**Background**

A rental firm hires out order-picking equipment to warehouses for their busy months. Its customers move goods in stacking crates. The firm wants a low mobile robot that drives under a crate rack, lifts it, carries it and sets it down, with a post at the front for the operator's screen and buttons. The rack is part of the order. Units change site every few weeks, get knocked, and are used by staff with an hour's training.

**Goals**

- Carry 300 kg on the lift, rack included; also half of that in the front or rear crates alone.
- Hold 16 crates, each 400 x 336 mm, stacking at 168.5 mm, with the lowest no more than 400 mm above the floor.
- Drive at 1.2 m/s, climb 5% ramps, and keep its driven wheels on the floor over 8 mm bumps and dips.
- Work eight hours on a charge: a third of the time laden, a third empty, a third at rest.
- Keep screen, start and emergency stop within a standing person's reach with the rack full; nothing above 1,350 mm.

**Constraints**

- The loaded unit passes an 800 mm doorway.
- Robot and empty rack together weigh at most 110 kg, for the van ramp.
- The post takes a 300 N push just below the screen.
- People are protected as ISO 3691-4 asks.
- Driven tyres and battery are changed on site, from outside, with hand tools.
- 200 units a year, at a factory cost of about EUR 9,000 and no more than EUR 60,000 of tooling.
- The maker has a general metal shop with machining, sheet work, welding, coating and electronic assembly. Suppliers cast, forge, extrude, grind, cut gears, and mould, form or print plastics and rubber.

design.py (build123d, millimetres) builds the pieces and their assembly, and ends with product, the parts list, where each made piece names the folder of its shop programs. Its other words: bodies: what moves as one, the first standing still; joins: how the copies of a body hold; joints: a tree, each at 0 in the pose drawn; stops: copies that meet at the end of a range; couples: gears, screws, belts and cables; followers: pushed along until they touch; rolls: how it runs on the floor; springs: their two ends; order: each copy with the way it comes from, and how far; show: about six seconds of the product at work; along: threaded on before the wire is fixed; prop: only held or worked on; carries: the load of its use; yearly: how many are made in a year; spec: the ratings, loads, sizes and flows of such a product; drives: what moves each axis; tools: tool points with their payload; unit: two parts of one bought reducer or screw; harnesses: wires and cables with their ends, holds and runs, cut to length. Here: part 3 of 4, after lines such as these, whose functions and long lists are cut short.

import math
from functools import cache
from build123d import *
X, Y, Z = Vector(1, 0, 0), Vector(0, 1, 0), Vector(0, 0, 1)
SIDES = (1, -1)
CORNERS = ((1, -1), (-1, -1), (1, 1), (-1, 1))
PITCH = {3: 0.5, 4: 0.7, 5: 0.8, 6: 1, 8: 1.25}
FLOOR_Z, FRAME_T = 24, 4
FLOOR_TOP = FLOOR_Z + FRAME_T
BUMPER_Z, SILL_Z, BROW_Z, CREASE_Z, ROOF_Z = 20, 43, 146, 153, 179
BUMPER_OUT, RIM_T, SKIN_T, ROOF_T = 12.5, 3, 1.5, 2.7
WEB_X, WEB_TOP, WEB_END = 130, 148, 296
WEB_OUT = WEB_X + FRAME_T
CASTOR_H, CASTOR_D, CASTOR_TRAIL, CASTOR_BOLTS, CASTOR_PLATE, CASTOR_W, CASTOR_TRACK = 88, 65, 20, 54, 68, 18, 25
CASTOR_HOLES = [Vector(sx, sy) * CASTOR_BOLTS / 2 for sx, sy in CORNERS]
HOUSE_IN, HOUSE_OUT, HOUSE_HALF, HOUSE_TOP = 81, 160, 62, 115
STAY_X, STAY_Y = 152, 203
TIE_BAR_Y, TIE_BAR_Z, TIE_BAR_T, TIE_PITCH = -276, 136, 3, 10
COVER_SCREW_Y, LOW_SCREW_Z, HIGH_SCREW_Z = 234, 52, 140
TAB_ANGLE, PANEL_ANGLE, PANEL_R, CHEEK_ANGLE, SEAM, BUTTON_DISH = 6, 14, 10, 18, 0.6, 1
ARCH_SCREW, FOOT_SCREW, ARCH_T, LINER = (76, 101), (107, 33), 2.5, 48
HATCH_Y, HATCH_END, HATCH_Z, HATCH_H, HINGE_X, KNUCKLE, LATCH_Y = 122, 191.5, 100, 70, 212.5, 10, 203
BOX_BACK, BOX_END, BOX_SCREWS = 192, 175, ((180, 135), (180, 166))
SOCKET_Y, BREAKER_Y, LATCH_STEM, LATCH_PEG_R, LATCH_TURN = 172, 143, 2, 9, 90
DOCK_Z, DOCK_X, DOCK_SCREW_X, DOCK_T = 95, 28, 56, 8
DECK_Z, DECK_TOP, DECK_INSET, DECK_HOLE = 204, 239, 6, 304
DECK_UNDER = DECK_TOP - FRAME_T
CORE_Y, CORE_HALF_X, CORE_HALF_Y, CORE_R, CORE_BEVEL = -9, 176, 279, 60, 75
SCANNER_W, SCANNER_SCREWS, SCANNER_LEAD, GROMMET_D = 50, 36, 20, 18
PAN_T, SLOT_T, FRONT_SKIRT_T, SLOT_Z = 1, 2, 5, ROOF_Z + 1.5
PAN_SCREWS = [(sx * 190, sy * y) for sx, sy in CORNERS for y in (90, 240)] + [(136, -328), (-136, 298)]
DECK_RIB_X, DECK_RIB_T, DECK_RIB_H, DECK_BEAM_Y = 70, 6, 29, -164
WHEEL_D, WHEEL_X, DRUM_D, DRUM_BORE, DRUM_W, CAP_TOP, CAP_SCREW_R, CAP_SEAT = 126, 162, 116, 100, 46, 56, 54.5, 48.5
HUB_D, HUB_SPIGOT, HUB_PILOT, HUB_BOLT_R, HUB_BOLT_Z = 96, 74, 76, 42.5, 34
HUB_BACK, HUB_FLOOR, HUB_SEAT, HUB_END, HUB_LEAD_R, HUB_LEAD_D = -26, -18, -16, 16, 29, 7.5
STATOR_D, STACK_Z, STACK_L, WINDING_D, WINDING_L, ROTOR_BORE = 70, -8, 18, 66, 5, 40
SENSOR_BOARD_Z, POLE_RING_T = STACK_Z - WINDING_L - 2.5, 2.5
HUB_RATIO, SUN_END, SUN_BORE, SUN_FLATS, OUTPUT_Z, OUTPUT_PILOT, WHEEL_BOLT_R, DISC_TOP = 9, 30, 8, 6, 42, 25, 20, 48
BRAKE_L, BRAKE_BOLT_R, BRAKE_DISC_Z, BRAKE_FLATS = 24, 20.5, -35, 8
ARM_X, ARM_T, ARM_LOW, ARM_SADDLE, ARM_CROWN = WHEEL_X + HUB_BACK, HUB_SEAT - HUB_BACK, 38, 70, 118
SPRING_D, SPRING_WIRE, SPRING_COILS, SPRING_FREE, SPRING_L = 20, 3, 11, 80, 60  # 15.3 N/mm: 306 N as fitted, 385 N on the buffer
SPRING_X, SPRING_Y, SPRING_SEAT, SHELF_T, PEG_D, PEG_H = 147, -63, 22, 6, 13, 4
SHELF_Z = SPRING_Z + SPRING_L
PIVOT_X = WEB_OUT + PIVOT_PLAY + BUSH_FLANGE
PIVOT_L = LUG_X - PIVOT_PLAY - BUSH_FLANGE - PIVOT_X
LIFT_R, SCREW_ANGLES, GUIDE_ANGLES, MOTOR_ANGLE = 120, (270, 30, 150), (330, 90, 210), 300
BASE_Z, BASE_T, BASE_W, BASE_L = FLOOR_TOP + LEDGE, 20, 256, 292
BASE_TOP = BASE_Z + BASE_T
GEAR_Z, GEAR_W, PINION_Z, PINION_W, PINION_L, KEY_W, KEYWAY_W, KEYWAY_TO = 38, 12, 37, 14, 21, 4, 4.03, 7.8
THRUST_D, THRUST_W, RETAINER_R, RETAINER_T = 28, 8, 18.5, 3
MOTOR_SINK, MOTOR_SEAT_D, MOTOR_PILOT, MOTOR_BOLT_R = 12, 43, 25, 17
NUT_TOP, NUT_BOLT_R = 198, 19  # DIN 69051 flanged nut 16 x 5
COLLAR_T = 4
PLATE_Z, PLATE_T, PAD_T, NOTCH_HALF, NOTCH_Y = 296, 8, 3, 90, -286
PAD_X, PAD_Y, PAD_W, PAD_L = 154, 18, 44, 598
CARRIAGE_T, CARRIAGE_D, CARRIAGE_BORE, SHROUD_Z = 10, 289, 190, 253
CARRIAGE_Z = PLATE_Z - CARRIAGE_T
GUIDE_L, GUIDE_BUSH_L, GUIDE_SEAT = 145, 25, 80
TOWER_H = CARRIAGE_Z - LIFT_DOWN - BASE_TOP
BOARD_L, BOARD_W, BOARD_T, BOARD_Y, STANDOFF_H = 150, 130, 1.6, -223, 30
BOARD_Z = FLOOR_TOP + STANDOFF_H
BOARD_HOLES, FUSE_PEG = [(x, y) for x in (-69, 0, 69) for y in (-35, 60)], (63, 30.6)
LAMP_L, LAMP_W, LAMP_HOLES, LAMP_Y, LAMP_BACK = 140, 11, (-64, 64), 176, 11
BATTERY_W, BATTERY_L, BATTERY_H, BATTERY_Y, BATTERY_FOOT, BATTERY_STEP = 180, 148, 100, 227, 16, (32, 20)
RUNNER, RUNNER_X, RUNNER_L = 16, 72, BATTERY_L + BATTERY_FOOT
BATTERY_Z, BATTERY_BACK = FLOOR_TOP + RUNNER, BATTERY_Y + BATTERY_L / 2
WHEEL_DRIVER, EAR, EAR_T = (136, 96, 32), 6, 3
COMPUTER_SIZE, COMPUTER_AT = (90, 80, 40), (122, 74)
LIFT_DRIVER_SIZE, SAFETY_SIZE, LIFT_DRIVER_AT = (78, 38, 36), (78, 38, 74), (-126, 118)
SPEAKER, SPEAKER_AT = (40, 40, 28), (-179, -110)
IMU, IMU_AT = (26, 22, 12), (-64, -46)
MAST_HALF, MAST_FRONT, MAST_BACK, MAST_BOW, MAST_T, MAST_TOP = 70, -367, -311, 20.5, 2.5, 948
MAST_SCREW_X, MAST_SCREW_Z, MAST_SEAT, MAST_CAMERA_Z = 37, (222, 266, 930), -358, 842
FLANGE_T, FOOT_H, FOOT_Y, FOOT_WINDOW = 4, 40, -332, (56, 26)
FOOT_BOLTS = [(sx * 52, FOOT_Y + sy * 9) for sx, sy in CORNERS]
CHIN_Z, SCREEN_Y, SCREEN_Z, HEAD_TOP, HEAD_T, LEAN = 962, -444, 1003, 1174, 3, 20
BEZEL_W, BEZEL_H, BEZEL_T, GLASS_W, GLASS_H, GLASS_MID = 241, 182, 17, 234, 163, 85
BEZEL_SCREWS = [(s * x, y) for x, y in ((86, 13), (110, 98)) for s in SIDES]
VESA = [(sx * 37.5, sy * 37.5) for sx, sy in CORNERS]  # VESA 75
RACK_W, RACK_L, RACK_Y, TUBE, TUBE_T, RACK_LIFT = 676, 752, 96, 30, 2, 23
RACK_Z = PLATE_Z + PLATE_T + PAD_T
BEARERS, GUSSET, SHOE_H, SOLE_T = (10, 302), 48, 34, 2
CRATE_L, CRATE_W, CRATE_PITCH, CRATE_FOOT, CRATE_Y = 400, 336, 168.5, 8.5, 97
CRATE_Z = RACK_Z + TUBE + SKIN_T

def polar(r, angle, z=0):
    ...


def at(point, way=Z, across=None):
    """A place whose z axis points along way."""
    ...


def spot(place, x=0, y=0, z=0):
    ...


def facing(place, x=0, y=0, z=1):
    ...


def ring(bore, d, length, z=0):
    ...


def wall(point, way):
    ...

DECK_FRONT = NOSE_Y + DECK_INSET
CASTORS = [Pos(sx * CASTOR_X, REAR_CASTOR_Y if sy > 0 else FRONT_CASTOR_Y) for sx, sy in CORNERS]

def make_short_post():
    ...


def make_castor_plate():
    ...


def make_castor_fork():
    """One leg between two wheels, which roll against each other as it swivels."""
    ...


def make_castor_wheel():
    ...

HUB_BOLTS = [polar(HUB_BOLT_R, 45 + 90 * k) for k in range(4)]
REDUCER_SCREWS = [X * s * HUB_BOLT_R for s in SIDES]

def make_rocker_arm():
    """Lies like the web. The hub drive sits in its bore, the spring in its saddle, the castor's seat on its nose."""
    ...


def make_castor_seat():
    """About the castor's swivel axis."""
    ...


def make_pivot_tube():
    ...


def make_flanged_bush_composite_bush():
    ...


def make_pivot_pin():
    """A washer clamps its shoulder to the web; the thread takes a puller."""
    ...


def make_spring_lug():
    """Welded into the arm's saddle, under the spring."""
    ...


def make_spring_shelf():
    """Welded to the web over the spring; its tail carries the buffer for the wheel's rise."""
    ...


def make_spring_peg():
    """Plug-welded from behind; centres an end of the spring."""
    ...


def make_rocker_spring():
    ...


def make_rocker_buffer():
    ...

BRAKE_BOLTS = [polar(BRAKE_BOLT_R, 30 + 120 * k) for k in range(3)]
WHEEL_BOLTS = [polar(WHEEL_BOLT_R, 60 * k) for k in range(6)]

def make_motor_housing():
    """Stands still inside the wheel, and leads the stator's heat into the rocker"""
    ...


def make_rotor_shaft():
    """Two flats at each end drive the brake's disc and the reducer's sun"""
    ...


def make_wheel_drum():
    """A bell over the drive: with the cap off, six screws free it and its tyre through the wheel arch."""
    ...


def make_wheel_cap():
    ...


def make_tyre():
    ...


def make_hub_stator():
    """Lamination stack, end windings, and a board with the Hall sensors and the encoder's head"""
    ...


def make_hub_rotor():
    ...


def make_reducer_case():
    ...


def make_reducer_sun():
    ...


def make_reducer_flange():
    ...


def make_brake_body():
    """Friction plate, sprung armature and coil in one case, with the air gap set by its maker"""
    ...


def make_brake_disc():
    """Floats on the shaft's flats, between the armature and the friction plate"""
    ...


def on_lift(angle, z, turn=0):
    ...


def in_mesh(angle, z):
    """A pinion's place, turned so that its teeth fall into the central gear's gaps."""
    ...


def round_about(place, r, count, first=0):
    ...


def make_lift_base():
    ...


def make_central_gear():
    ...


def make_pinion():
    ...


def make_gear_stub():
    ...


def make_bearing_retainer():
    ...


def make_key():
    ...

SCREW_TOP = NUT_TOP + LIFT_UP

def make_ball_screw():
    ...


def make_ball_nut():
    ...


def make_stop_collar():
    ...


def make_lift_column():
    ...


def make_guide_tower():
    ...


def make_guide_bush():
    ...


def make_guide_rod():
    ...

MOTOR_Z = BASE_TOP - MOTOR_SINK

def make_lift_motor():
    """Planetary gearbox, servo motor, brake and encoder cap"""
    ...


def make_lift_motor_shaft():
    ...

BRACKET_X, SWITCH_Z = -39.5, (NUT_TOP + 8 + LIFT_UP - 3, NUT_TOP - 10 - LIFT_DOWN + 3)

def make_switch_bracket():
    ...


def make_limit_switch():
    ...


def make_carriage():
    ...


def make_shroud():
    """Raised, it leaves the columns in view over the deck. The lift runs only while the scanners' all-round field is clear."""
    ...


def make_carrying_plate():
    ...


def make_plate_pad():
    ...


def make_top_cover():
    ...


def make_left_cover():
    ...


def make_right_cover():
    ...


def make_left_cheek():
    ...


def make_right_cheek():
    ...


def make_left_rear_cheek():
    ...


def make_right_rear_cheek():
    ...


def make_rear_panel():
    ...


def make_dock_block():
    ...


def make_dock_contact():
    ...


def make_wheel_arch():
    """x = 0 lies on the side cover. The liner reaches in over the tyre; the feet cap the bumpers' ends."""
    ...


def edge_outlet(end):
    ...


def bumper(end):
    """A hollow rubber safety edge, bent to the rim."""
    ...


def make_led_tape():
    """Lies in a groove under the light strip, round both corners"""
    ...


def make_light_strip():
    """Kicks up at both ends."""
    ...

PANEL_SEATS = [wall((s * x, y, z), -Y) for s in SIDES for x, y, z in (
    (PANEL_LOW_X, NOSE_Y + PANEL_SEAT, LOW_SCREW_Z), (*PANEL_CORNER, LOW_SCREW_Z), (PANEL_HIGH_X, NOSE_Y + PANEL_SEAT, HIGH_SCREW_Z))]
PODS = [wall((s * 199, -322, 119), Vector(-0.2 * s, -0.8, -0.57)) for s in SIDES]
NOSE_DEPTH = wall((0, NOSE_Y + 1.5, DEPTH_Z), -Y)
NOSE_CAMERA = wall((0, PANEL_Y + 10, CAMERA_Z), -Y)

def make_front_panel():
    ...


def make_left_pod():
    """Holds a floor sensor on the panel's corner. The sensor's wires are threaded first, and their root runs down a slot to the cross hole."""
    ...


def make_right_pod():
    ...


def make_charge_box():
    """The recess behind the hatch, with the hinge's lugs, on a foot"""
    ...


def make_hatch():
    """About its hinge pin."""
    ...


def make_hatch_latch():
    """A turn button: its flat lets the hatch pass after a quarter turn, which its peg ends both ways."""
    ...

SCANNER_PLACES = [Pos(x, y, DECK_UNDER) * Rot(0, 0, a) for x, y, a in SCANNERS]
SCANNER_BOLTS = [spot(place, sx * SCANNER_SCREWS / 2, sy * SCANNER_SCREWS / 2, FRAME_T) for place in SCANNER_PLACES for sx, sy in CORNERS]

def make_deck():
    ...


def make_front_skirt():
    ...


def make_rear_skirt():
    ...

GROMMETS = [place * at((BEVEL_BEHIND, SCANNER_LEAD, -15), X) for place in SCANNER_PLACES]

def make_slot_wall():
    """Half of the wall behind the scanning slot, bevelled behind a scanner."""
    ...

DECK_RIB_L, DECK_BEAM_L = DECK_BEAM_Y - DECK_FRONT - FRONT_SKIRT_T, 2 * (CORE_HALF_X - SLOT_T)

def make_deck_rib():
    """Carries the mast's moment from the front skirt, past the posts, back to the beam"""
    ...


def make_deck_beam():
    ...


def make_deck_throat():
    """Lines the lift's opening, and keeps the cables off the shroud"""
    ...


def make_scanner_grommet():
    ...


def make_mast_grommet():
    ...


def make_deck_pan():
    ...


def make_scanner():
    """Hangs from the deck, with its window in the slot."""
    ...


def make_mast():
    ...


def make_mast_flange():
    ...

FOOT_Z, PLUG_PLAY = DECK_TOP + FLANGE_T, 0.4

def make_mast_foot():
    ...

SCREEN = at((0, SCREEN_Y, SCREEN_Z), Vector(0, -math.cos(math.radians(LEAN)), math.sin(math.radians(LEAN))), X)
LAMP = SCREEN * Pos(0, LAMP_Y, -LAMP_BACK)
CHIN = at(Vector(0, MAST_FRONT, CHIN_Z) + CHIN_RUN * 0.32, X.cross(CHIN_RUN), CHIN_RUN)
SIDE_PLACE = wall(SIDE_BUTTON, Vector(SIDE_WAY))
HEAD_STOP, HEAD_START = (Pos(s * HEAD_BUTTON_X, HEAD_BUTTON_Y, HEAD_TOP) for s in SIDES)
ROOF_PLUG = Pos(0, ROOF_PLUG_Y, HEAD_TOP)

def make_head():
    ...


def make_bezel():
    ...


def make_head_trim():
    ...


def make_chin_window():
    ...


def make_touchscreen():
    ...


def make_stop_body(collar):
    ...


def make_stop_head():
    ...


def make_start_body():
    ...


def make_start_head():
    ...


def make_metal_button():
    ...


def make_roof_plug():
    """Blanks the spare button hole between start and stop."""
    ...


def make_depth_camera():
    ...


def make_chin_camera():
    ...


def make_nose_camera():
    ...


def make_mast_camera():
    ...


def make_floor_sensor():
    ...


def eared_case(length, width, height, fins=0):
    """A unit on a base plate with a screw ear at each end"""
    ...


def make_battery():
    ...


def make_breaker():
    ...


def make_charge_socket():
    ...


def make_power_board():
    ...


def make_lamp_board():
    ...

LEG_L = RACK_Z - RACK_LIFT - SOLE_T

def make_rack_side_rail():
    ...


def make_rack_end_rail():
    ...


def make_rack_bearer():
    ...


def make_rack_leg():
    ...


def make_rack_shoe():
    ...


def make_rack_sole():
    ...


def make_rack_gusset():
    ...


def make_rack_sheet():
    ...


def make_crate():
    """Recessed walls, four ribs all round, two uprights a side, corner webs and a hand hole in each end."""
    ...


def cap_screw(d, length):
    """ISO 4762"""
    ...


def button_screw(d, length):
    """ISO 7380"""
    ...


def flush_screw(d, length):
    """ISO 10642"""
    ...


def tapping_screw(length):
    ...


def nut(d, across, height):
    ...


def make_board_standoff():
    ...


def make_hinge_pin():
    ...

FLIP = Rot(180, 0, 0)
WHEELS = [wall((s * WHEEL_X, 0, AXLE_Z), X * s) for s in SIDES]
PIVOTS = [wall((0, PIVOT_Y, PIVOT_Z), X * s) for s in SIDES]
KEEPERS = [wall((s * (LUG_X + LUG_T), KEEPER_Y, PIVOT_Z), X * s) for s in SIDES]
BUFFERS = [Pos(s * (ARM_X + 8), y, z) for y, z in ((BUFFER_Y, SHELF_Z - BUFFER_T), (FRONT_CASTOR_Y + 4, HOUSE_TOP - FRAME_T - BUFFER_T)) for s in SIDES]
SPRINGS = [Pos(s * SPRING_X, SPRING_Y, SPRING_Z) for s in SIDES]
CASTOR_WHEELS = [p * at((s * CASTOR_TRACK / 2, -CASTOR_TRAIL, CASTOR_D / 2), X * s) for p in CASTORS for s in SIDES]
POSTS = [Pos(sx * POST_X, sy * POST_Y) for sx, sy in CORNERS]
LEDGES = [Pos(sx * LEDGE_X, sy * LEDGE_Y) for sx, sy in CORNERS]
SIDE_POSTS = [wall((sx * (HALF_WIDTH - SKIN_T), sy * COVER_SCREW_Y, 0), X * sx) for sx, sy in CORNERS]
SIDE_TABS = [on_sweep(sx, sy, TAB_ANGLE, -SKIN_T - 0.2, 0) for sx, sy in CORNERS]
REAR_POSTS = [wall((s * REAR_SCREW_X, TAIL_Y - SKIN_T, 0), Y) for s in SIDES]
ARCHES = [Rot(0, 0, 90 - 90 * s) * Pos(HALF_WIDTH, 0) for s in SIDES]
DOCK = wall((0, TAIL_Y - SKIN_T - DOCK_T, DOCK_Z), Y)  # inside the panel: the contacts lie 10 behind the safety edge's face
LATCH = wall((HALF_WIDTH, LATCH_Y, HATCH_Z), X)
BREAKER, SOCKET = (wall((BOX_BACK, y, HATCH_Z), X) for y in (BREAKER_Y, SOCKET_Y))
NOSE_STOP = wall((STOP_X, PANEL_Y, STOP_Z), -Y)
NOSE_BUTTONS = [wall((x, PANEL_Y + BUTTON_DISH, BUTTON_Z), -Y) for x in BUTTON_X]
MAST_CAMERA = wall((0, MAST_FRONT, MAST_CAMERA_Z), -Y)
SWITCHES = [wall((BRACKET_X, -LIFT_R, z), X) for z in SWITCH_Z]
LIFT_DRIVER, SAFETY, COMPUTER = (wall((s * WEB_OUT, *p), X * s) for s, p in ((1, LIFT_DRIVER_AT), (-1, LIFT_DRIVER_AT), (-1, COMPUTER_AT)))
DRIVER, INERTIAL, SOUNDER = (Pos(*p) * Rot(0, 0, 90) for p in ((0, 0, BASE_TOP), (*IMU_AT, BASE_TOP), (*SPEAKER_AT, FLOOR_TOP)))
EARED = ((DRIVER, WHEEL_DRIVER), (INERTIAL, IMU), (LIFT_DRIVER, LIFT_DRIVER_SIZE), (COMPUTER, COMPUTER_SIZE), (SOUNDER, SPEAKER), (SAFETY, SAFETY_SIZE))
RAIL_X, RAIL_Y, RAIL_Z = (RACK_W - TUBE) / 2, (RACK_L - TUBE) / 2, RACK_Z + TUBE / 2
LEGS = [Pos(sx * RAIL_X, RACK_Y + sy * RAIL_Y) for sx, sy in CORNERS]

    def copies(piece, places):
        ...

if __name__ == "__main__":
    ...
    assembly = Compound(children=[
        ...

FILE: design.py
        *copies(make_short_post(), [p * Pos(0, 0, HOUSE_TOP) for p in POSTS[:2]]),  # Short post
        *copies(flush_screw(6, 16), [p * Pos(0, 0, CASTOR_H) * FLIP for p in POSTS[2:]]),  # Post screw
        *copies(button_screw(6, 16), [p * Pos(0, 0, HOUSE_TOP - FRAME_T) * FLIP for p in POSTS[:2]]),  # Short post screw
        *copies(make_castor_plate(), CASTORS),  # Castor plate
        *copies(make_castor_fork(), CASTORS),  # Castor fork
        *copies(make_castor_wheel(), CASTOR_WHEELS),  # Castor wheel
        *copies(cap_screw(6, 10), [p * Pos(hole + Z * (CASTOR_H - 4)) * FLIP for p in CASTORS for hole in CASTOR_HOLES]),  # Castor bolt

        *copies(make_rocker_arm(), [wall((x, 0, 0), X) for x in (ARM_X, -ARM_X - ARM_T)]),  # Rocker arm
        *copies(make_castor_seat(), [p * Pos(0, 0, CASTOR_H) for p in CASTORS[:2]]),  # Castor seat
        *copies(make_pivot_tube(), [p * Pos(0, 0, PIVOT_X) for p in PIVOTS]),  # Pivot tube
        *copies(make_flanged_bush_composite_bush(), [p * end * Rot(0, 0, 90) for p in PIVOTS for end in (Pos(0, 0, PIVOT_X) * FLIP, Pos(0, 0, PIVOT_X + PIVOT_L))]),  # Pivot bush
        *copies(make_pivot_pin(), [p * Pos(0, 0, WEB_OUT) for p in PIVOTS]),  # Pivot pin
        *copies(ring(5.3, 18, 1.5), KEEPERS),  # Keeper washer
        *copies(button_screw(5, 8), [p * Pos(0, 0, 1.5) for p in KEEPERS]),  # Keeper screw
        *copies(make_rocker_buffer(), BUFFERS),  # Rocker buffer
        *copies(make_spring_lug(), SPRINGS),  # Spring lug
        *copies(make_spring_shelf(), [p * Pos(0, 0, SPRING_L) for p in SPRINGS]),  # Spring shelf
        *copies(make_spring_peg(), [p * end for end in (Location(), Pos(0, 0, SPRING_L) * FLIP) for p in SPRINGS]),  # Spring peg
        *copies(make_rocker_spring(), SPRINGS),  # Rocker spring

        *copies(make_motor_housing(), WHEELS),  # Motor housing
        *copies(make_hub_stator(), WHEELS),  # Hub stator
        *copies(make_hub_rotor(), WHEELS),  # Hub rotor
        *copies(make_rotor_shaft(), WHEELS),  # Rotor shaft
        *copies(ring(20, 36, POLE_RING_T, STACK_Z - POLE_RING_T), WHEELS),  # Pole ring
        *copies(ring(10, 13.8, 6), [w * Pos(0, 0, HUB_BACK) for w in WHEELS]),  # Rotor bearing inner
        *copies(ring(13.9, 22, 6), [w * Pos(0, 0, HUB_BACK) for w in WHEELS]),  # Rotor bearing outer
        *copies(make_brake_body(), WHEELS),  # Brake body
        *copies(make_brake_disc(), WHEELS),  # Brake disc
        *copies(cap_screw(3, 30), [w * Pos(p + Z * (HUB_BACK - BRAKE_L)) * FLIP for w in WHEELS for p in BRAKE_BOLTS]),  # Brake screw
        *copies(make_reducer_case(), WHEELS),  # Reducer case
        *copies(make_reducer_sun(), WHEELS),  # Reducer sun
        *copies(make_reducer_flange(), WHEELS),  # Reducer flange
        *copies(cap_screw(5, 30), [w * Pos(p + Z * HUB_BOLT_Z) for w in WHEELS for p in REDUCER_SCREWS]),  # Reducer screw
        *copies(cap_screw(5, 60), [w * Pos(p + Z * HUB_BOLT_Z) for w in WHEELS for p in HUB_BOLTS]),  # Hub bolt
        *copies(make_wheel_drum(), WHEELS),  # Wheel drum
        *copies(button_screw(5, 16), [w * Pos(p + Z * DISC_TOP) for w in WHEELS for p in WHEEL_BOLTS]),  # Wheel screw
        *copies(make_wheel_cap(), WHEELS),  # Wheel cap
        *copies(make_tyre(), WHEELS),  # Tyre
        *copies(cap_screw(3, 10), [p for w in WHEELS for p in round_about(w * Pos(0, 0, CAP_SEAT), CAP_SCREW_R, 6, 30)]),  # Cap screw

        Pos(0, 0, BASE_Z) * make_lift_base(),  # Lift base-1
        *copies(cap_screw(8, 35), [p * Pos(0, 0, BASE_TOP) for p in LEDGES]),  # Lift bolt
        Pos(0, 0, GEAR_Z + 0.2) * make_gear_stub(),  # Gear stub-1
        Pos(0, 0, GEAR_Z) * ring(20, 27, GEAR_W),  # Gear bearing inner-1
        Pos(0, 0, GEAR_Z) * ring(27.1, 42, GEAR_W),  # Gear bearing outer-1
        Pos(0, 0, GEAR_Z) * make_central_gear(),  # Central gear-1
        Pos(0, 0, GEAR_Z - 2) * ring(8.4, 24, 2),  # Stub washer-1
        Pos(0, 0, GEAR_Z - 2) * FLIP * button_screw(8, 12),  # Stub screw-1
        *copies(ring(12, 18, THRUST_W), [on_lift(a, BASE_TOP - k * THRUST_W) for k in (2, 1) for a in SCREW_ANGLES]),  # Screw bearing inner
        *copies(ring(18.1, THRUST_D, THRUST_W), [on_lift(a, BASE_TOP - k * THRUST_W) for k in (2, 1) for a in SCREW_ANGLES]),  # Screw bearing outer
        *copies(make_bearing_retainer(), [on_lift(a, BASE_TOP) for a in SCREW_ANGLES]),  # Bearing retainer
        *copies(cap_screw(4, 10), [p for a in SCREW_ANGLES for p in round_about(on_lift(a, BASE_TOP + RETAINER_T), RETAINER_R, 3, 60)]),  # Retainer screw
        *copies(make_ball_screw(), [in_mesh(a, 0) for a in SCREW_ANGLES]),  # Ball screw
        *copies(make_ball_nut(), [on_lift(a, NUT_TOP, 90) for a in SCREW_ANGLES]),  # Ball nut
        *copies(make_pinion(), [in_mesh(a, PINION_Z) for a in (*SCREW_ANGLES, MOTOR_ANGLE)]),  # Pinion
        *copies(make_key(), [in_mesh(a, 0) for a in (*SCREW_ANGLES, MOTOR_ANGLE)]),  # Key
        *copies(nut(12, 18, 6), [on_lift(a, PINION_Z - 6) for a in SCREW_ANGLES]),  # Pinion nut
        *copies(make_stop_collar(), [on_lift(a, SCREW_TOP) for a in SCREW_ANGLES]),  # Stop collar
        *copies(button_screw(6, 16), [on_lift(a, SCREW_TOP + COLLAR_T) for a in SCREW_ANGLES]),  # Stop screw
        on_lift(MOTOR_ANGLE, 0) * make_lift_motor(),  # Lift motor-1
        in_mesh(MOTOR_ANGLE, 0) * make_lift_motor_shaft(),  # Lift motor shaft-1

        *copies(button_screw(4, 16), [p * FLIP for p in round_about(on_lift(MOTOR_ANGLE, BASE_Z), MOTOR_BOLT_R, 4, 45)]),  # Gearbox screw
        on_lift(MOTOR_ANGLE, PINION_Z - 1) * ring(5.3, 15, 1),  # Pinion washer-1
        on_lift(MOTOR_ANGLE, PINION_Z - 1) * FLIP * button_screw(5, 10),  # Pinion screw-1
        *copies(make_lift_column(), [on_lift(a, NUT_TOP) for a in SCREW_ANGLES]),  # Lift column
        *copies(cap_screw(5, 16), [p * FLIP for a in SCREW_ANGLES for p in round_about(on_lift(a, NUT_TOP - 10), NUT_BOLT_R, 4, 45)]),  # Column screw
        *copies(make_guide_tower(), [on_lift(a, BASE_TOP) for a in GUIDE_ANGLES]),  # Guide tower
        *copies(cap_screw(8, 25), [on_lift(a, BASE_Z) * FLIP for a in GUIDE_ANGLES]),  # Tower screw
        *copies(make_guide_bush(), [on_lift(a, BASE_TOP + TOWER_H - z) for z in (GUIDE_SEAT, GUIDE_BUSH_L) for a in GUIDE_ANGLES]),  # Guide bush
        *copies(make_guide_rod(), [on_lift(a, CARRIAGE_Z - GUIDE_L) for a in GUIDE_ANGLES]),  # Guide rod
        Pos(BRACKET_X, -LIFT_R, BASE_TOP) * make_switch_bracket(),  # Switch bracket-1
        *copies(cap_screw(4, 10), [Pos(BRACKET_X - 13, s * 8 - LIFT_R, BASE_TOP + 2) for s in SIDES]),  # Bracket screw
        *copies(make_limit_switch(), SWITCHES),  # Limit sensor
        *copies(nut(8, 13, 4), [p * Pos(0, 0, z) for z in (-6, 0) for p in SWITCHES]),  # Sensor nut
        Pos(0, 0, CARRIAGE_Z) * make_carriage(),  # Carriage-1
        Pos(0, 0, SHROUD_Z) * make_shroud(),  # Shroud-1
        *copies(button_screw(8, 25), [on_lift(a, PLATE_Z) for a in SCREW_ANGLES + GUIDE_ANGLES]),  # Carriage screw
        Pos(0, 0, PLATE_Z) * make_carrying_plate(),  # Carrying plate-1
        *copies(flush_screw(8, 16), round_about(Pos(0, 0, PLATE_Z + PLATE_T), LIFT_R, 6)),  # Plate screw
        *copies(make_plate_pad(), [Pos(s * PAD_X, PAD_Y, PLATE_Z + PLATE_T) for s in SIDES]),  # Plate pad

        Location() * make_top_cover(),  # Top cover-1
        Location() * make_left_cover(),  # Left cover-1
        Location() * make_right_cover(),  # Right cover-1
        Location() * make_left_cheek(),  # Left cheek-1
        Location() * make_right_cheek(),  # Right cheek-1
        Location() * make_left_rear_cheek(),  # Left rear cheek-1
        Location() * make_right_rear_cheek(),  # Right rear cheek-1
        Location() * make_rear_panel(),  # Rear panel-1
        Location() * make_front_panel(),  # Front panel-1
        Location() * make_light_strip(),  # Light strip-1
        Location() * make_led_tape(),  # LED tape-1
        Location() * make_left_pod(),  # Left pod-1
        Location() * make_right_pod(),  # Right pod-1
        *copies(button_screw(4, 8), [Pos(sx * STAY_X, sy * STAY_Y, ROOF_Z) for sx, sy in CORNERS]),  # Top cover screw
        *copies(button_screw(4, 6), [p * Pos(0, z, SKIN_T) for z in (LOW_SCREW_Z, HIGH_SCREW_Z) for p in SIDE_POSTS]),  # Side screw
        *copies(button_screw(4, 6), [p * Pos(0, LOW_SCREW_Z, SKIN_T + 0.2) for p in SIDE_TABS]),  # Tab screw
        *copies(button_screw(4, 6), [p * Pos(0, z, SKIN_T) for z in (LOW_SCREW_Z, HIGH_SCREW_Z) for p in REAR_POSTS]),  # Rear screw
        *copies(button_screw(4, 8), [p * Pos(0, 0, 3) for p in PANEL_SEATS]),  # Panel screw
        *copies(make_wheel_arch(), ARCHES),  # Wheel arch
        *copies(tapping_screw(9.5), [p * at((4, s * ARCH_SCREW[0], ARCH_SCREW[1]), X) for p in ARCHES for s in SIDES]),  # Arch screw
        *copies(button_screw(3, 6), [p * at((4, s * FOOT_SCREW[0], FOOT_SCREW[1]), X) for p in ARCHES for s in SIDES]),  # Arch foot screw
        Location() * bumper(-1),  # Front bumper-1
        Location() * bumper(1),  # Rear bumper-1
        DOCK * make_dock_block(),  # Dock block-1
        *copies(make_dock_contact(), [DOCK * Pos(s * DOCK_X, 0, DOCK_T) for s in SIDES]),  # Dock contact
        *copies(nut(6, 10, 5.2), [DOCK * Pos(s * DOCK_X, 0, -5.2) for s in SIDES]),  # Contact nut
        *copies(nut(6, 10, 3), [DOCK * Pos(s * DOCK_X, 0, -9) for s in SIDES]),  # Terminal nut
        *copies(button_screw(3, 8), [DOCK * Pos(s * DOCK_SCREW_X, 0, DOCK_T + SKIN_T) for s in SIDES]),  # Dock screw
        Location() * make_charge_box(),  # Charge box-1
        *copies(button_screw(4, 8), [Pos(x, y, FLOOR_TOP + 4) for x, y in BOX_SCREWS]),  # Box screw
        Pos(HINGE_X, HATCH_Y, HATCH_Z) * make_hatch(),  # Hatch-1
        Pos(HINGE_X, HATCH_Y, HATCH_Z - HATCH_H / 2) * make_hinge_pin(),  # Hinge pin-1
        LATCH * make_hatch_latch(),  # Hatch latch-1
        LATCH * Pos(0, 0, -LATCH_STEM) * ring(8.4, 15, 0.5),  # Wave washer-1
        LATCH * ring(3.2, 15, 1, -LATCH_STEM - 1),  # Latch washer-1
        LATCH * Pos(0, 0, -LATCH_STEM - 1) * FLIP * tapping_screw(6.5),  # Latch screw-1

        Pos(0, 0, DECK_UNDER) * make_deck(),  # Deck-1
        Location() * make_front_skirt(),  # Front skirt-1
        Location() * make_rear_skirt(),  # Rear skirt-1
        *copies(make_slot_wall(), [Pos(0, CORE_Y) * Rot(0, 0, a) for a in (0, 180)]),  # Slot wall
        Location() * make_deck_throat(),  # Deck throat-1
        *copies(make_deck_rib(), [wall((x, DECK_FRONT + FRONT_SKIRT_T, DECK_UNDER), X) for x in (DECK_RIB_X - DECK_RIB_T, -DECK_RIB_X)]),  # Deck rib
        wall((DECK_BEAM_L / 2, DECK_BEAM_Y, DECK_UNDER), Y) * make_deck_beam(),  # Deck beam-1
        *copies(make_scanner_grommet(), GROMMETS),  # Scanner grommet
        Pos(0, FOOT_Y, DECK_UNDER) * make_mast_grommet(),  # Mast grommet-1
        Pos(0, 0, DECK_Z) * make_deck_pan(),  # Deck pan-1
        *copies(nut(4, 7, 30), [Pos(x, y, DECK_Z + PAN_T) for x, y in PAN_SCREWS]),  # Pan spacer
        *copies(flush_screw(4, 12), [Pos(x, y, DECK_TOP) for x, y in PAN_SCREWS]),  # Spacer screw
        *copies(button_screw(4, 8), [Pos(x, y, DECK_Z) * FLIP for x, y in PAN_SCREWS]),  # Pan screw
        *copies(flush_screw(5, 16), [p * Pos(0, 0, DECK_TOP) for p in POSTS]),  # Deck screw
        *copies(make_scanner(), SCANNER_PLACES),  # Laser scanner
        *copies(flush_screw(3, 10), [Pos(p) for p in SCANNER_BOLTS]),  # Scanner screw

        Pos(0, 0, DECK_TOP) * make_mast_flange(),  # Mast flange-1
        Pos(0, 0, FOOT_Z) * make_mast_foot(),  # Mast foot-1
        *copies(cap_screw(6, 20), [Pos(x, y, DECK_UNDER) * FLIP for x, y in FOOT_BOLTS]),  # Mast bolt
        Location() * make_mast(),  # Mast-1
        *copies(button_screw(5, 12), [wall((s * MAST_SCREW_X, MAST_SEAT, MAST_SCREW_Z[0]), -Y) for s in SIDES]),  # Mast screw
        *copies(button_screw(5, 16), [wall((s * MAST_SCREW_X, MAST_SEAT, MAST_SCREW_Z[1]), -Y) for s in SIDES]),  # Mast foot screw
        Location() * make_head(),  # Head-1
        *copies(button_screw(5, 16), [wall((s * MAST_SCREW_X, MAST_SEAT, MAST_SCREW_Z[2]), -Y) for s in SIDES]),  # Head screw
        *copies(nut(5, 8, 4.7), [wall((s * MAST_SCREW_X, DECK_FRONT + HEAD_T + 0.32, MAST_SCREW_Z[2]), Y) for s in SIDES]),  # Head nut
        SCREEN * make_bezel(),  # Bezel-1
        *copies(tapping_screw(9.5), [SCREEN * Pos(x, y, -BEZEL_T - 2.5) * FLIP for x, y in BEZEL_SCREWS]),  # Bezel screw
        *copies(button_screw(4, 8), [SCREEN * Pos(x, GLASS_MID + y, -BEZEL_T) * FLIP for x, y in VESA]),  # Screen screw
        CHIN * make_chin_window(),  # Chin window-1
        SCREEN * make_head_trim(),  # Head trim-1
        SCREEN * Pos(0, GLASS_MID) * make_touchscreen(),  # Touchscreen-1
        CHIN * make_chin_camera(),  # Chin camera-1
        MAST_CAMERA * make_mast_camera(),  # Mast camera-1
        HEAD_STOP * make_stop_body(22),  # Head stop body-1
        HEAD_STOP * make_stop_head(),  # Head stop knob-1
        HEAD_START * make_start_body(),  # Start button body-1
        HEAD_START * make_start_head(),  # Start button knob-1
        ROOF_PLUG * make_roof_plug(),  # Roof plug-1

        NOSE_STOP * make_stop_body(38),  # Nose stop body-1
        NOSE_STOP * make_stop_head(),  # Nose stop knob-1
        *copies(make_metal_button(), [NOSE_BUTTONS[0], SIDE_PLACE]),  # Metal button
        NOSE_BUTTONS[1] * make_metal_button(),  # Release button-1
        *copies(nut(16, 19, 3), [p * Pos(0, 0, -6) for p in (*(b * Pos(0, 0, BUTTON_DISH) for b in NOSE_BUTTONS), NOSE_STOP, HEAD_STOP, HEAD_START, SIDE_PLACE * Pos(0, 0, -3), ROOF_PLUG)]),  # Button nut
        NOSE_DEPTH * make_depth_camera(),  # Depth camera-1
        NOSE_CAMERA * make_nose_camera(),  # Nose camera-1
        LAMP * make_lamp_board(),  # Lamp board-1
        *copies(tapping_screw(6.5), [LAMP * Pos(x, 0) * FLIP for x in LAMP_HOLES]),  # Lamp screw
        *copies(tapping_screw(9.5), [NOSE_CAMERA * Pos(s * 14, 0, -BOARD_T) * FLIP for s in SIDES]),  # Nose screw
        Pos(0, BOARD_Y, BOARD_Z) * make_power_board(),  # Power board-1
        *copies(make_board_standoff(), [Pos(x, BOARD_Y + y, FLOOR_TOP) for x, y in BOARD_HOLES]),  # Board standoff
        *copies(cap_screw(3, 6), [Pos(x, BOARD_Y + y, BOARD_Z + BOARD_T) for x, y in BOARD_HOLES]),  # Board screw
        Pos(0, BATTERY_Y, BATTERY_Z) * make_battery(),  # Battery-1
        *copies(button_screw(4, 10), [Pos(s * RUNNER_X, BATTERY_Y + RUNNER_L / 2, BATTERY_Z + EAR_T) for s in SIDES]),  # Battery screw
        BREAKER * make_breaker(),  # Main breaker-1
        BREAKER * nut(12, 14, 2.5),  # Breaker nut-1
        SOCKET * make_charge_socket(),  # Charge socket-1
        SOCKET * Pos(0, 0, -6) * nut(16, 19, 3),  # Socket nut-1
        DRIVER * eared_case(*WHEEL_DRIVER, 3),  # Wheel driver-1
        INERTIAL * eared_case(*IMU),  # Inertial unit-1
        LIFT_DRIVER * eared_case(*LIFT_DRIVER_SIZE, 9),  # Lift driver-1
        SAFETY * eared_case(*SAFETY_SIZE),  # Safety controller-1
        COMPUTER * eared_case(*COMPUTER_SIZE, 10),  # Computer-1
        SOUNDER * eared_case(*SPEAKER),  # Speaker-1
        *copies(button_screw(4, 8), [p * Pos(s * (size[0] / 2 + EAR), 0, EAR_T) for p, size in EARED for s in SIDES]),  # Unit screw
        *copies(make_floor_sensor(), PODS),  # Floor sensor

        *copies(make_rack_side_rail(), [Pos(s * RAIL_X, RACK_Y, RAIL_Z) * Rot(0, 0, 90 * s) for s in SIDES]),  # Rack side rail
        *copies(make_rack_end_rail(), [Pos(0, RACK_Y - s * RAIL_Y, RAIL_Z) * Rot(0, 0, 90 - 90 * s) for s in SIDES]),  # Rack end rail
        *copies(make_rack_bearer(), [Pos(0, y, RAIL_Z) for y in BEARERS]),  # Rack bearer
        *copies(make_rack_leg(), [p * Pos(0, 0, RACK_Z - LEG_L / 2) * Rot(0, 90, 0) for p in LEGS]),  # Rack leg
        *copies(make_rack_shoe(), [p * Pos(0, 0, RACK_LIFT + SOLE_T + SHOE_H / 2) * Rot(0, 90, 0) for p in LEGS]),  # Rack shoe
        *copies(make_rack_sole(), [p * Pos(0, 0, RACK_LIFT) for p in LEGS]),  # Rack sole
        *copies(make_rack_gusset(), [p * wall((-sx * TUBE / 2, 0, RACK_Z), Y * sx) for p, (sx, _) in zip(LEGS, CORNERS)]),  # Rack gusset
        Pos(0, RACK_Y, RACK_Z + TUBE) * make_rack_sheet(),  # Rack sheet-1
        *copies(make_crate(), [Pos(sx * CRATE_W / 2, CRATE_Y + sy * CRATE_L / 2, CRATE_Z + k * CRATE_PITCH) for k in range(4) for sx, sy in CORNERS]),  # Crate
    ])


# ---------------------------------------------------------------- product

def some(name, *numbers):
    return [f"{name}-{k}" for k in numbers]


def every(name, count):
    return some(name, *range(1, count + 1))


def made(material, finish, *names, **more):
    return {n: {"folder": n.lower().replace(" ", "_"), "material": material, "finish": finish, **more} for n in names}


def standard(size, *names, **more):
    return {n: {"bought": size, **more} for n in names}


def unit(name, material, finish, grams, *threads):
    return {"bought": name, "material": material, "finish": finish, "grams": grams, "threads": list(threads)}


def thread(d, z0, z1, point=(0, 0), male=False, pitch=None):
    x, y = tuple(point)[:2]
    return {"male": male, "d": d, "pitch": pitch or PITCH[d], "from": [x, y, z0], "to": [x, y, z1]}


def put(names, way=Z, travel=40):
    return {"put": [names] if isinstance(names, str) else names, "from": way, "travel": travel}


def group(name, first, *steps):
    return {"group": name, "steps": [{"put": [first] if isinstance(first, str) else first}, *steps]}


def joined(how, names, to):
    return [[a, b, how] for a, b in zip(names, [to] * len(names) if isinstance(to, str) else to)]


def hinge(name, on, point, axis, **more):
    return {"name": name, "type": "hinge", "on": on, "moves": name, "at": point, "axis": axis, **more}


def slide(name, point, low, high, **more):
    return {"name": name, "type": "slide", "on": "chassis", "moves": name, "at": point, "axis": Z, "range": [low, high], **more}


def share(name, n, count):
    """The n-th set of count copies."""
    return some(name, *range(count * (n - 1) + 1, count * n + 1))


def rocker_steps(n, side):
    """Welds a rocker, leads its nose under the wheel house and pins it. The spring goes between its pegs squeezed in pliers."""
    out, (inner, outer) = X * side, share("Pivot bush", n, 2)
    return [
        group(f"lug {n}", f"Spring lug-{n}", put(f"Spring peg-{n}")),
        group(f"rocker {n}", f"Rocker arm-{n}", put(f"Pivot tube-{n}", out), put(f"Castor seat-{n}"), put(f"@lug {n}", Z, 70), put(inner, -out), put(outer, out)),
        {"put": [f"@rocker {n}"], "path": [[0, 0, 11.5], [0, -50, 0], [side * 48.5, 0, 0], [0, 0, 220]]},
        put(f"Pivot pin-{n}", out, 100), put(f"Keeper washer-{n}"), put(f"Keeper screw-{n}", out), put(f"Rocker spring-{n}", out)]


def hub_steps(n, side):
    """Builds a drive on the bench, bolts it to its rocker from outside, and puts the wheel on.
    The bearing is pressed by its inner ring, with the shaft's other end on the anvil."""
    out = X * side
    return [
        group(f"rotor {n}", f"Rotor shaft-{n}", put(f"Hub rotor-{n}", -out, 60), put(f"Pole ring-{n}", -out)),
        group(f"drive {n}", f"Motor housing-{n}", put(f"Hub stator-{n}", out), put(f"@rotor {n}", out, 70),
              put([f"Rotor bearing inner-{n}", f"Rotor bearing outer-{n}"], -out),
              put([f"Brake body-{n}", f"Brake disc-{n}"], -out), put(share("Brake screw", n, 3), -out),
              put([f"Reducer case-{n}", f"Reducer sun-{n}", f"Reducer flange-{n}"], out), put(share("Reducer screw", n, 2), out)),
        put(f"@drive {n}", out, 130), put(share("Hub bolt", n, 4), out, 90),
        group(f"wheel {n}", f"Wheel drum-{n}", put(f"Tyre-{n}", out, 60)),
        put(f"@wheel {n}", out, 70), put(share("Wheel screw", n, 6), out), put(f"Wheel cap-{n}", out), put(share("Cap screw", n, 6), out)]


STEEL, SHEET, ALU = "mild steel S235", "steel DC01", "aluminium 6061-T6"
DARK, ORANGE, CYAN = "#38383a paint", "#ff7420 paint", "#10f0f0 plastic"
BLACK = {"finish": "blackened steel"}
HANDS = ("left", "right")
HUB_MOTOR = "frameless torque motor 70 x 18, bore 40, 24 V 210 W, 1.25 N m rated, 3.7 N m peak, with Hall sensors and encoder head"
HUB_REDUCER = "flat planetary reducer 9:1, 96 x 26, sealed flange output on a crossed roller bearing, 18 N m rated, 45 N m peak, 3 kN radial"
HUB_BRAKE = "spring-applied power-off brake 48 x 24, 24 V 8 W, 1.3 N m, 300 J a stop"
LIFT_MOTOR = "servo motor 24 V 100 W 3000 rpm with multi-turn absolute encoder, power-off brake and planetary gearbox 25:1, 18 N m rated, 29 N m peak"
SAFETY_EDGE = "safety edge 23 x 11 with two normally closed contact chains, 24 V 0.5 A, self-adhesive"
SAFETY_CONTROLLER = "safety controller PL e, 24 V 3 W, CAN, 12 inputs, 2 test pulse outputs, 8 outputs of 1 A, with monitored restart, contactor monitoring and speed monitoring of two encoders"
BALL_SCREW = "ball screw and nut 16 x 5, thread 126 long, 13.5 kN"
CASTOR = "low twin-wheel swivel castor for driverless trucks, top plate 68 x 68, two crowned polyurethane wheels 65 x 18, 250 kg"
THRUST = "angular contact ball bearing 7001 2RS, 12 x 28 x 8"
STOP = "emergency stop button 16 mm, 28 mm head, twist release, 2 NC"
START = "mushroom push button 16 mm, 36 mm head, momentary, 3 A"
SCREW_TURNS = -360 / 5  # degrees a millimetre of lift

# Wiring
# BAT      21 to 29.4 V, 30 A in 6 mm2: battery, main breaker, power board J1. Charged at 7 A through the dock contacts or the side socket,
#          which the pack's diodes keep dead when no charger is on.
# DRIVE    BAT through F1 (30 A) and the mirror-contact relays K1 and K2 in series: J2 and 6 mm2 to the wheel driver (19 A at rated power, limited to 30 A;
#          peak torque is there up to 0.7 m/s); F3 (7.5 A) and J3 to the lift driver. K1 closes first and charges the drivers through a resistor.
# SWITCHED BAT through F2 (5 A) and a switch that the head's side button turns on and the board holds: both converters, and the computer (F4 2 A, J11).
# +24V     2.5 A from the converter U6, whatever the pack's charge, in four branches:
#          SAFE (F5 1.5 A): safety controller, relay coils and brake release. IO (F6 1 A): scanners, limit sensors and both drivers' logic.
#          HMI (F7 1 A): screen and lamps. BRAKE (F8 1.5 A), which is ARMED behind the second poles of K1 and K2: torque-off inputs and all three brakes.
# +5V      From U1: floor sensors and inertial unit (F11 0.5 A). +3V3 from U2 feeds the board's controller and its watchdog.
# Stop circuit: the safety controller alone drives the coils of K1 and K2, and lets them in only if both mirror contacts have closed. Each channel has its own
# test pulse (F9, F10 0.25 A) through the stop buttons and through the safety edges. These stops latch until the start button is pressed and let go.
# Fields: it reads both wheel encoders, and from their speeds chooses one of four field sets in both scanners. The computer can only ask for 3 or 4.
#   1 forward, to 1.2 m/s: 1 m ahead, as wide as the rack.        2 turning and lifting, to 0.3 m/s: all round, with the four rack legs cut out.
#   3 reversing, to 0.3 m/s: 0.2 m behind, 540 wide between the legs.        4 docking, to 0.1 m/s: the flanks only; the rear safety edge guards the tail.
# A broken field ramps the wheels down at 1 m/s2 and then drops the relays, at once if the ramp or a set's speed is not kept. The robot goes on by itself
# 2 s after the field is clear.
# Brake release: the nose button opens the wheel brakes only while it is held. Its supply, PERMIT, is there only with the relays dropped,
# stop buttons and edges closed, and under 0.3 m/s.
# Each motor's phases and encoder share one lead to its driver. Cameras and speaker are fed by the computer.
# The front panel's leads cross the nose in loops, so that the panel comes 90 forward for unplugging.
FIELDS = "FIELD1 FIELD2 FIELD3 FIELD4"
SAFETY_NETS = f"+24V_SAFE GND PERMIT RUN PULSE1 PULSE2 CANH CANL EDGE1B EDGE2B STOP1B STOP2B START MIRROR COIL1 COIL2 REAR1 REAR2 FRONT1 FRONT2 {FIELDS}"
CUT_LENGTHS = {
    "Battery lead": [155, 140, 200, 165, 135],
    "Socket lead": [300],
    "Dock lead": [190, 190],
    "Wheel driver supply": [130],
    "Lift driver supply": [220],
    "Lift motor lead": [155],
    **{f"Wheel lead {n}": [130, 120, 160] for n in (1, 2)},
    **{f"Brake lead {n}": [130] for n in (1, 2)},
    "Lift bay loom": [65, 85, 110, 125, 55],
    "Computer supply": [190, 142, 70],
    "Safety loom": [175, 140],
    "Speed lead": [205],
    "Rear loom": [165, 141, 185, 150, 220],
    "Speaker lead": [135, 95, 75],
    "Nose stop lead": [85, 195],
    "Button lead": [85, 170, 170],
    "Lamp lead": [205],
    "Front edge lead": [95, 38],
    **{f"Floor sensor lead {n}": [85, 220] for n in (1, 2)},
    "Nose camera lead": [180, 280, 142, 90],
    "Depth camera lead": [210, 220, 142, 110],
    "Front scanner lead": [200, 131, 105],
    "Rear scanner lead": [180, 230],
    "Front field lead": [115, 165],
    "Rear field lead": [245, 131, 195, 165],
    "Mast loom": [845, 190, 215, 215, 150, 160, 225],
    "Screen lead": [140, 855, 255, 131, 145],
    "Chin camera lead": [95, 850, 265, 131, 160],
    "Mast camera lead": [700, 275, 131, 180],
}


def harness(name, after, ends, holds, runs, wires=(), cables=()):
    """Each run is its stations in turn; the free lengths between them come from CUT_LENGTHS."""
    lengths, laid = iter(CUT_LENGTHS[name]), []
    for run in runs:
        *stops, last = run["via"] if isinstance(run, dict) else run
        via = [v for stop in stops for v in ([stop, next(lengths)] if isinstance(stop, str) else [stop])] + [last]
        laid.append(run | {"via": via} if isinstance(run, dict) else via)
    return {"name": name, "after": after, "ends": ends, "holds": holds, "runs": laid, "wires": list(wires), "cables": list(cables)}


def covered(cover, *stops):
    return {"via": stops, "cover": cover}


def plug(copy, kind, point, out, row=Y, **more):
    return {"on": copy, "by": kind, "at": point, "out": out, "row": row, **more}


def pack_plug(kind, x, **more):
    """A socket in the step of the battery's back."""
    return plug("Battery-1", kind, [x, BATTERY_BACK - BATTERY_STEP[0], BATTERY_Z + BATTERY_H - BATTERY_STEP[1] / 2], Y, X, **more)


def header(ref, **more):
    return {"board": "Power board-1", "ref": ref, **more}


def port(kind, row, y, **more):
    """A socket on the computer's top, which a hand reaches with the right cover off."""
    return plug("Computer-1", kind, [-WEB_OUT - 13 - 17 * row, COMPUTER_AT[0] + y, COMPUTER_TOP], Z, keyed="numbered sleeves", **more)


def web_tie(side, y, r, out=0):
    return {"tie": f"Web-{1 + (side < 0)}", "at": [side * (WEB_X + FRAME_T / 2 + out), y, WEB_TOP + r], "along": Y}


def web_ties(out, r=2):
    """Along the right web, from the nose to the computer."""
    return {"w0": web_tie(-1, -95, r, out), "w1": web_tie(-1, 45, r, out)}


def wall_holds(side, z):
    """Along the inside of a slot wall, under the deck's beam and past its throat."""
    return {name: {"by": "tape", "on": f"Slot wall-{1 + (side < 0)}", "at": [side * (CORE_HALF_X - SLOT_T - 2.6), y, z], "along": Y} for name, y in (("s0", -100), ("s1", 30))}


def bar_tie(x, side=1):
    return {"tie": "Tie bar-1", "at": [x, TIE_BAR_Y, TIE_BAR_Z + side * (TIE_BAR_T / 2 + 2)], "along": Y}


def straight(nets, a, b, size, amps=0.05, first=1, first_b=1):
    """Wires from pin to pin, in order."""
    spare = ("white", "blue", "yellow", "green", "orange", "violet", "grey", "brown")
    return [[net, f"{a}.{first + k}", f"{b}.{first_b + k}", f"{size} " + ("black" if net == "GND" else "red" if net[0] == "+" or net in ("BAT", "DRIVE", "LIFT", "CHARGE", "COMPUTER") else spare[k % 8]), amps]
            for k, net in enumerate(nets.split())]


def data_lead(name, after, kind, device, socket, holds, *way):
    return harness(name, after, {"unit": device, "pc": socket}, holds, [["unit", *way, "pc"]], cables=[{"kind": kind, "d": 3.5, "from": "unit", "to": "pc", "amps": 0.4}])


def hub_leads(n, s):
    """The motor's lead and the brake's, each with a bow for the rocker's travel."""
    hub, keyed = WHEELS[n - 1], {"keyed": "each reaches only its own side", "fitted_in_place": True}
    return [
        harness(f"Wheel lead {n}", "Lift bolt-1",
                # Potted in the housing's lead hole, which seals and relieves it
                {"motor": plug(f"Hub stator-{n}", "mould", spot(hub, 0, HUB_LEAD_R, SENSOR_BOARD_Z), X * -s),
                 "power": plug("Wheel driver-1", "MR30 3", [s * 20, 30, DRIVER_TOP], Z, **keyed),
                 "signal": plug("Wheel driver-1", "Micro-Fit 2x4", [s * 20, 54, DRIVER_TOP], Z, **keyed)},
                {"y": {"by": "tape", "on": "Wheel driver-1", "at": [s * 38, -20, DRIVER_TOP + 3.2], "along": [-s, 0.6, 0]}},
                [covered("braid", "motor", [s * 112, -2, 96], [s * 72, -26, 108], "y"),
                 ["y", [s * 18, -4, 130], [s * 18, 14, 156], "power"], ["y", [s * 14, -2, 130], [s * 14, 28, 166], "signal"]],
                [*straight("U V W", "motor", "power", "AWG16 PTFE", 9), *straight("+5V GND A B HU HV HW", "motor", "signal", "AWG28 PTFE", first=4)]),
        harness(f"Brake lead {n}", "Lift bolt-1",
                {"brake": plug(f"Brake body-{n}", "lead", spot(hub, 0, 18, HUB_BACK - BRAKE_L), X * -s, pitch=2),
                 "driver": plug("Wheel driver-1", "JST XH 2", [s * 38, 30, DRIVER_TOP], Z, **keyed)}, {},
                [covered("twisted", "brake", [s * 88, 4, 90], [s * 62, 22, 136], "driver")], straight("BRAKE BRAKE_RETURN", "brake", "driver", "AWG24 silicone", 0.35))]


def scanner_end(n, drop):
    place = SCANNER_PLACES[n - 1]
    return plug(f"Laser scanner-{n}", "mould", spot(place, SCANNER_W / 2, SCANNER_LEAD, -drop), facing(place, 1, 0, 0), Z)


def past_grommet(n, drop):
    return spot(SCANNER_PLACES[n - 1], 62, SCANNER_LEAD, -drop)


def field_lead(name, n, ref, outputs, holds, *way):
    """A scanner's supply, its two field outputs and the four lines that choose its field set."""
    colours = ("red", "black", "white", "brown", "green", "yellow", "grey", "blue")
    cores = [[net, str(k), str(k), colour, 0.1] for k, (net, colour) in enumerate(zip(f"+24V_IO GND {outputs} {FIELDS}".split(), colours), 1)]
    return harness(name, "Scanner screw-1", {"unit": scanner_end(n, 17.5), "board": header(ref, keyed="numbered sleeves", fitted_in_place=True, **ON_CHASSIS)}, holds,
                   [["unit", past_grommet(n, 17.5), *way, "board"]], cables=[{"kind": "8x0.14 cable", "d": 4.9, "from": "unit", "to": "board", "cores": cores}])


def up_the_mast(x):
    """From the head's end of the mast down through the deck and the slot wall."""
    return [[x, FOOT_Y, 780], [x, FOOT_Y, 500], [x, FOOT_Y - 4, 262], [x, -322, 226], [x, -295, 228], "deck"]


def mast_holds(x, head=True):
    holds = {"deck": {"by": "tape", "on": "Deck-1", "at": [x, -268, DECK_UNDER - 3], "along": Y}}
    return holds | ({"head": {"by": "tape", "on": "Head-1", "at": [x, MAST_BACK - 6, MAST_TOP + 32], "along": Z}} if head else {})


DRIVER_TOP, DRIVER_FRONT = BASE_TOP + WHEEL_DRIVER[2], -WHEEL_DRIVER[0] / 2
COMPUTER_TOP, LIFT_DRIVER_TOP = COMPUTER_AT[1] + COMPUTER_SIZE[1] / 2, LIFT_DRIVER_AT[1] + LIFT_DRIVER_SIZE[1] / 2
SAFETY_FRONT = LIFT_DRIVER_AT[0] - SAFETY_SIZE[0] / 2
ON_CHASSIS = {"after": "Deck screw-1"}
HARNESSES = [
    harness("Battery lead", "Battery screw-1",
            {"pack": pack_plug("XT90 2", 62), "breaker": plug("Main breaker-1", "screw", spot(BREAKER, 0, 20, -24), Z, X, pitch=10), "board": header("J1")},
            {"t0": web_tie(1, 225, r=5.8), "t1": web_tie(1, 95, r=6.5, out=3), "t2": web_tie(1, -95, r=5.8)},
            [["pack", [76, 308, 136], [108, 305, 144], [130, 268, 156], "t0", [126, 160, 156], "t1", [140, 50, 156], [136, -50, 155], "t2", [120, -136, 156], [76, -166, 140], "board"],
             ["breaker", [158, 128, 158], "t1"]],
            [["PACK", "pack.2", "breaker.1", "6 mm2 silicone red", 30], ["BAT", "breaker.2", "board.2", "6 mm2 silicone red", 30], ["GND", "pack.1", "board.1", "6 mm2 silicone black", 30]]),
    harness("Socket lead", "Battery screw-1",
            {"pack": pack_plug("XT30 2", 28, keyed="either charge inlet serves"), "socket": plug("Charge socket-1", "solder", spot(SOCKET, z=-15), -X, pitch=5)},
            {}, [["pack", [30, 300, 142], [40, 280, 157], [85, 205, 160], [130, 172, 166], [152, 170, 130], "socket"]], straight("GND CHARGE", "pack", "socket", "AWG16 silicone", 7)),
    harness("Dock lead", "Battery screw-1",
            {"pack": pack_plug("XT30 2", 0, keyed="either charge inlet serves"),
             **{f"pad{k}": plug(f"Dock contact-{k}", "ring M6", spot(DOCK, s * DOCK_X, 0, -5.2), -Z, -Y) for k, s in enumerate(SIDES, 1)}}, {},
            [["pack", [-s * 3, 308, 124], [-s * 6, 310, 52], [-s * 18, 314, 36], [-s * 29, 313, 50], f"pad{k}"] for k, s in enumerate(SIDES, 1)],
            [["GND", "pack.1", "pad1.1", "AWG16 silicone black", 7], ["CHARGE", "pack.2", "pad2.1", "AWG16 silicone red", 7]]),
    harness("Wheel driver supply", "Board screw-1", {"board": header("J2", keyed="socket contacts; the battery's inlet has pins"), "driver": plug("Wheel driver-1", "XT90 2", [27, DRIVER_FRONT, 94], -Y, X, keyed="out of the battery lead's reach")}, {},
            [["driver", [27, -118, 102], [24, -155, 128], "board"]], straight("GND DRIVE", "board", "driver", "6 mm2 silicone", 30)),

    harness("Lift driver supply", "Unit screw-5", {"board": header("J3"), "driver": plug("Lift driver-1", "Mini-Fit 2x3", [152, -152, LIFT_DRIVER_TOP], Z)}, {},
            [covered("braid", "board", [52, -184, 140], [95, -176, 186], [132, -162, 194], "driver")],
            [*straight("LIFT GND", "board", "driver", "AWG18 silicone", 5), *straight("CANH CANL +24V_IO ARMED", "board", "driver", "AWG24", 0.3, 3, 3)]),
    harness("Lift motor lead", "Unit screw-5",
            {"motor": plug("Lift motor-1", "mould", spot(on_lift(MOTOR_ANGLE, MOTOR_Z + 100), 23), polar(1, MOTOR_ANGLE), Z),
             "driver": plug("Lift driver-1", "Mini-Fit 2x5", [154, -112, LIFT_DRIVER_TOP], Z)}, {}, [["motor", [92, -146, 170], [122, -138, 196], [148, -118, 192], "driver"]],
            [*straight("U V W", "motor", "driver", "AWG18 PTFE", 5), *straight("+5V GND DATA_A DATA_B BRAKE BRAKE_RETURN", "motor", "driver", "AWG26", 0.3, 4, 4)]),
    *hub_leads(1, 1), *hub_leads(2, -1),
    harness("Lift bay loom", "Board screw-1",
            {"board": header("J12"), "driver": plug("Wheel driver-1", "JST XH 6", [-34, DRIVER_FRONT, 94], -Y, X), "imu": plug("Inertial unit-1", "JST PH 4", spot(INERTIAL, z=IMU[2]), Z),
             **{name: plug(f"Limit sensor-{k}", "mould", spot(SWITCHES[k - 1], z=-16), -X) for k, name in enumerate(("high", "low"), 1)}},
            {"y": {"at": [-72, -140, 112], "along": Y}},
            [covered("twisted", "board", "y"), covered("twisted", "y", [-55, -98, 100], "driver"), covered("twisted", "y", [-70, -80, 114], "imu"),
             ["y", [-82, -110, 145], [-74, -114, 190], "high"], ["y", [-76, -120, 124], "low"]],
            [*straight("CANH CANL GND", "board", "driver", "AWG24"), *straight("+5V_IO GND CANH CANL", "board", "imu", "AWG26", first=4),
             *straight("+24V_IO GND HIGH", "board", "high", "AWG24", first=8), *straight("+24V_IO GND LOW", "board", "low", "AWG24", first=11),
             *straight("+24V_IO ARMED RELEASE", "board", "driver", "AWG24", 0.7, 14, 4)]),
    harness("Computer supply", "Unit screw-7", {"board": header("J11"), "pc": port("Micro-Fit 2x2", 0, -36)}, web_ties(4.2, -2.8),
            [covered("twisted", "board", [-72, -192, 125], [-112, -150, 156], "w0", "w1", [-141, 72, 154], "pc")],
            [*straight("COMPUTER GND", "board", "pc", "AWG22", 1.2), *straight("CANH CANL", "board", "pc", "AWG24", first=3, first_b=3)]),
    harness("Safety loom", "Unit screw-11", {"board": header("J17"), "unit": plug("Safety controller-1", "JST PHD 2x12", [-183, SAFETY_FRONT, LIFT_DRIVER_AT[1]], -Y, Z)},
            {"t": web_tie(-1, -225, r=4.2, out=-2)},
            [covered("braid", "board", [-60, -236, 112], [-86, -204, 140], [-116, -198, 152], "t", [-146, -256, 152], [-176, -238, 136], [-183, -196, 119], "unit")],
            [wire[:4] + [1 if k < 3 else 0.1] for k, wire in enumerate(straight(SAFETY_NETS, "board", "unit", "AWG26"))]),
    harness("Speed lead", "Unit screw-11",
            {"driver": plug("Wheel driver-1", "JST PH 5", [-30, -56, DRIVER_TOP], Z), "unit": plug("Safety controller-1", "JST PH 5", [-160, -135, LIFT_DRIVER_TOP], Z)}, {},
            [["driver", [-45, -66, 140], [-95, -104, 160], [-140, -128, 172], "unit"]],
            cables=[{"kind": "5x0.14 screened cable", "d": 4.7, "from": "driver", "to": "unit",
                     "cores": [[net, str(k), str(k), colour, 0.02] for k, (net, colour) in enumerate(zip("GND A1 B1 A2 B2".split(), ("black", "white", "brown", "green", "yellow")), 1)]}]),
    harness("Rear loom", "Rear bumper-1",
            {"board": header("J13", fitted_in_place=True), "pack": pack_plug("JST XH 3", -62, fitted_in_place=True),
             "edge": plug("Rear bumper-1", "lead", edge_outlet(1), -Y, X, pitch=1.4)},
            {f"t{k}": web_tie(-1, y, r=2.2) for k, y in enumerate((-95, 45, 225))},
            [covered("twisted", "board", [-72, -178, 105], [-112, -142, 140], "t0", "t1", "t2", [-122, 275, 152], [-85, 300, 138], "pack"),
             covered("twisted", "t2", [-122, 270, 146], [-98, 306, 118], [-80, 310, 70], [-54, 308, 52], "edge")],
            [*straight("CANH CANL GND", "board", "pack", "AWG26"), *straight("EDGE1A EDGE1B EDGE2A EDGE2B", "board", "edge", "AWG26", first=4)]),
    harness("Speaker lead", "Unit screw-9", {"pc": port("JST XH 2", 1, -38), "speaker": plug("Speaker-1", "lead", spot(SOUNDER, 0, -10, SPEAKER[2]), Z, pitch=2)},
            {"w0": {"by": "tape", "on": "Spring shelf-2", "at": [-SPRING_X - 8, -42, SHELF_Z + SHELF_T + 1.5], "along": Y}, "w1": web_tie(-1, 45, -6.5, 4)},
            [["speaker", [-170, -92, 84], [-170, -78, 120], [-162, -66, 146], "w0", "w1", [-154, 70, 146], "pc"]], straight("SOUND SOUND_RETURN", "pc", "speaker", "AWG24", 1)),
    harness("Nose stop lead", "Deck screw-1", {"board": header("J9"), "stop": plug("Nose stop body-1", "solder", spot(NOSE_STOP, z=-30), Y, X, pitch=3)}, {"t": bar_tie(60, -1)},
            [["board", [52, -258, 110], "t", [30, -312, 128], [10, -322, 100], [45, -305, 92], [70, -305, 108], "stop"]], straight("TEST1 STOP1A TEST2 STOP2A", "board", "stop", "AWG24")),
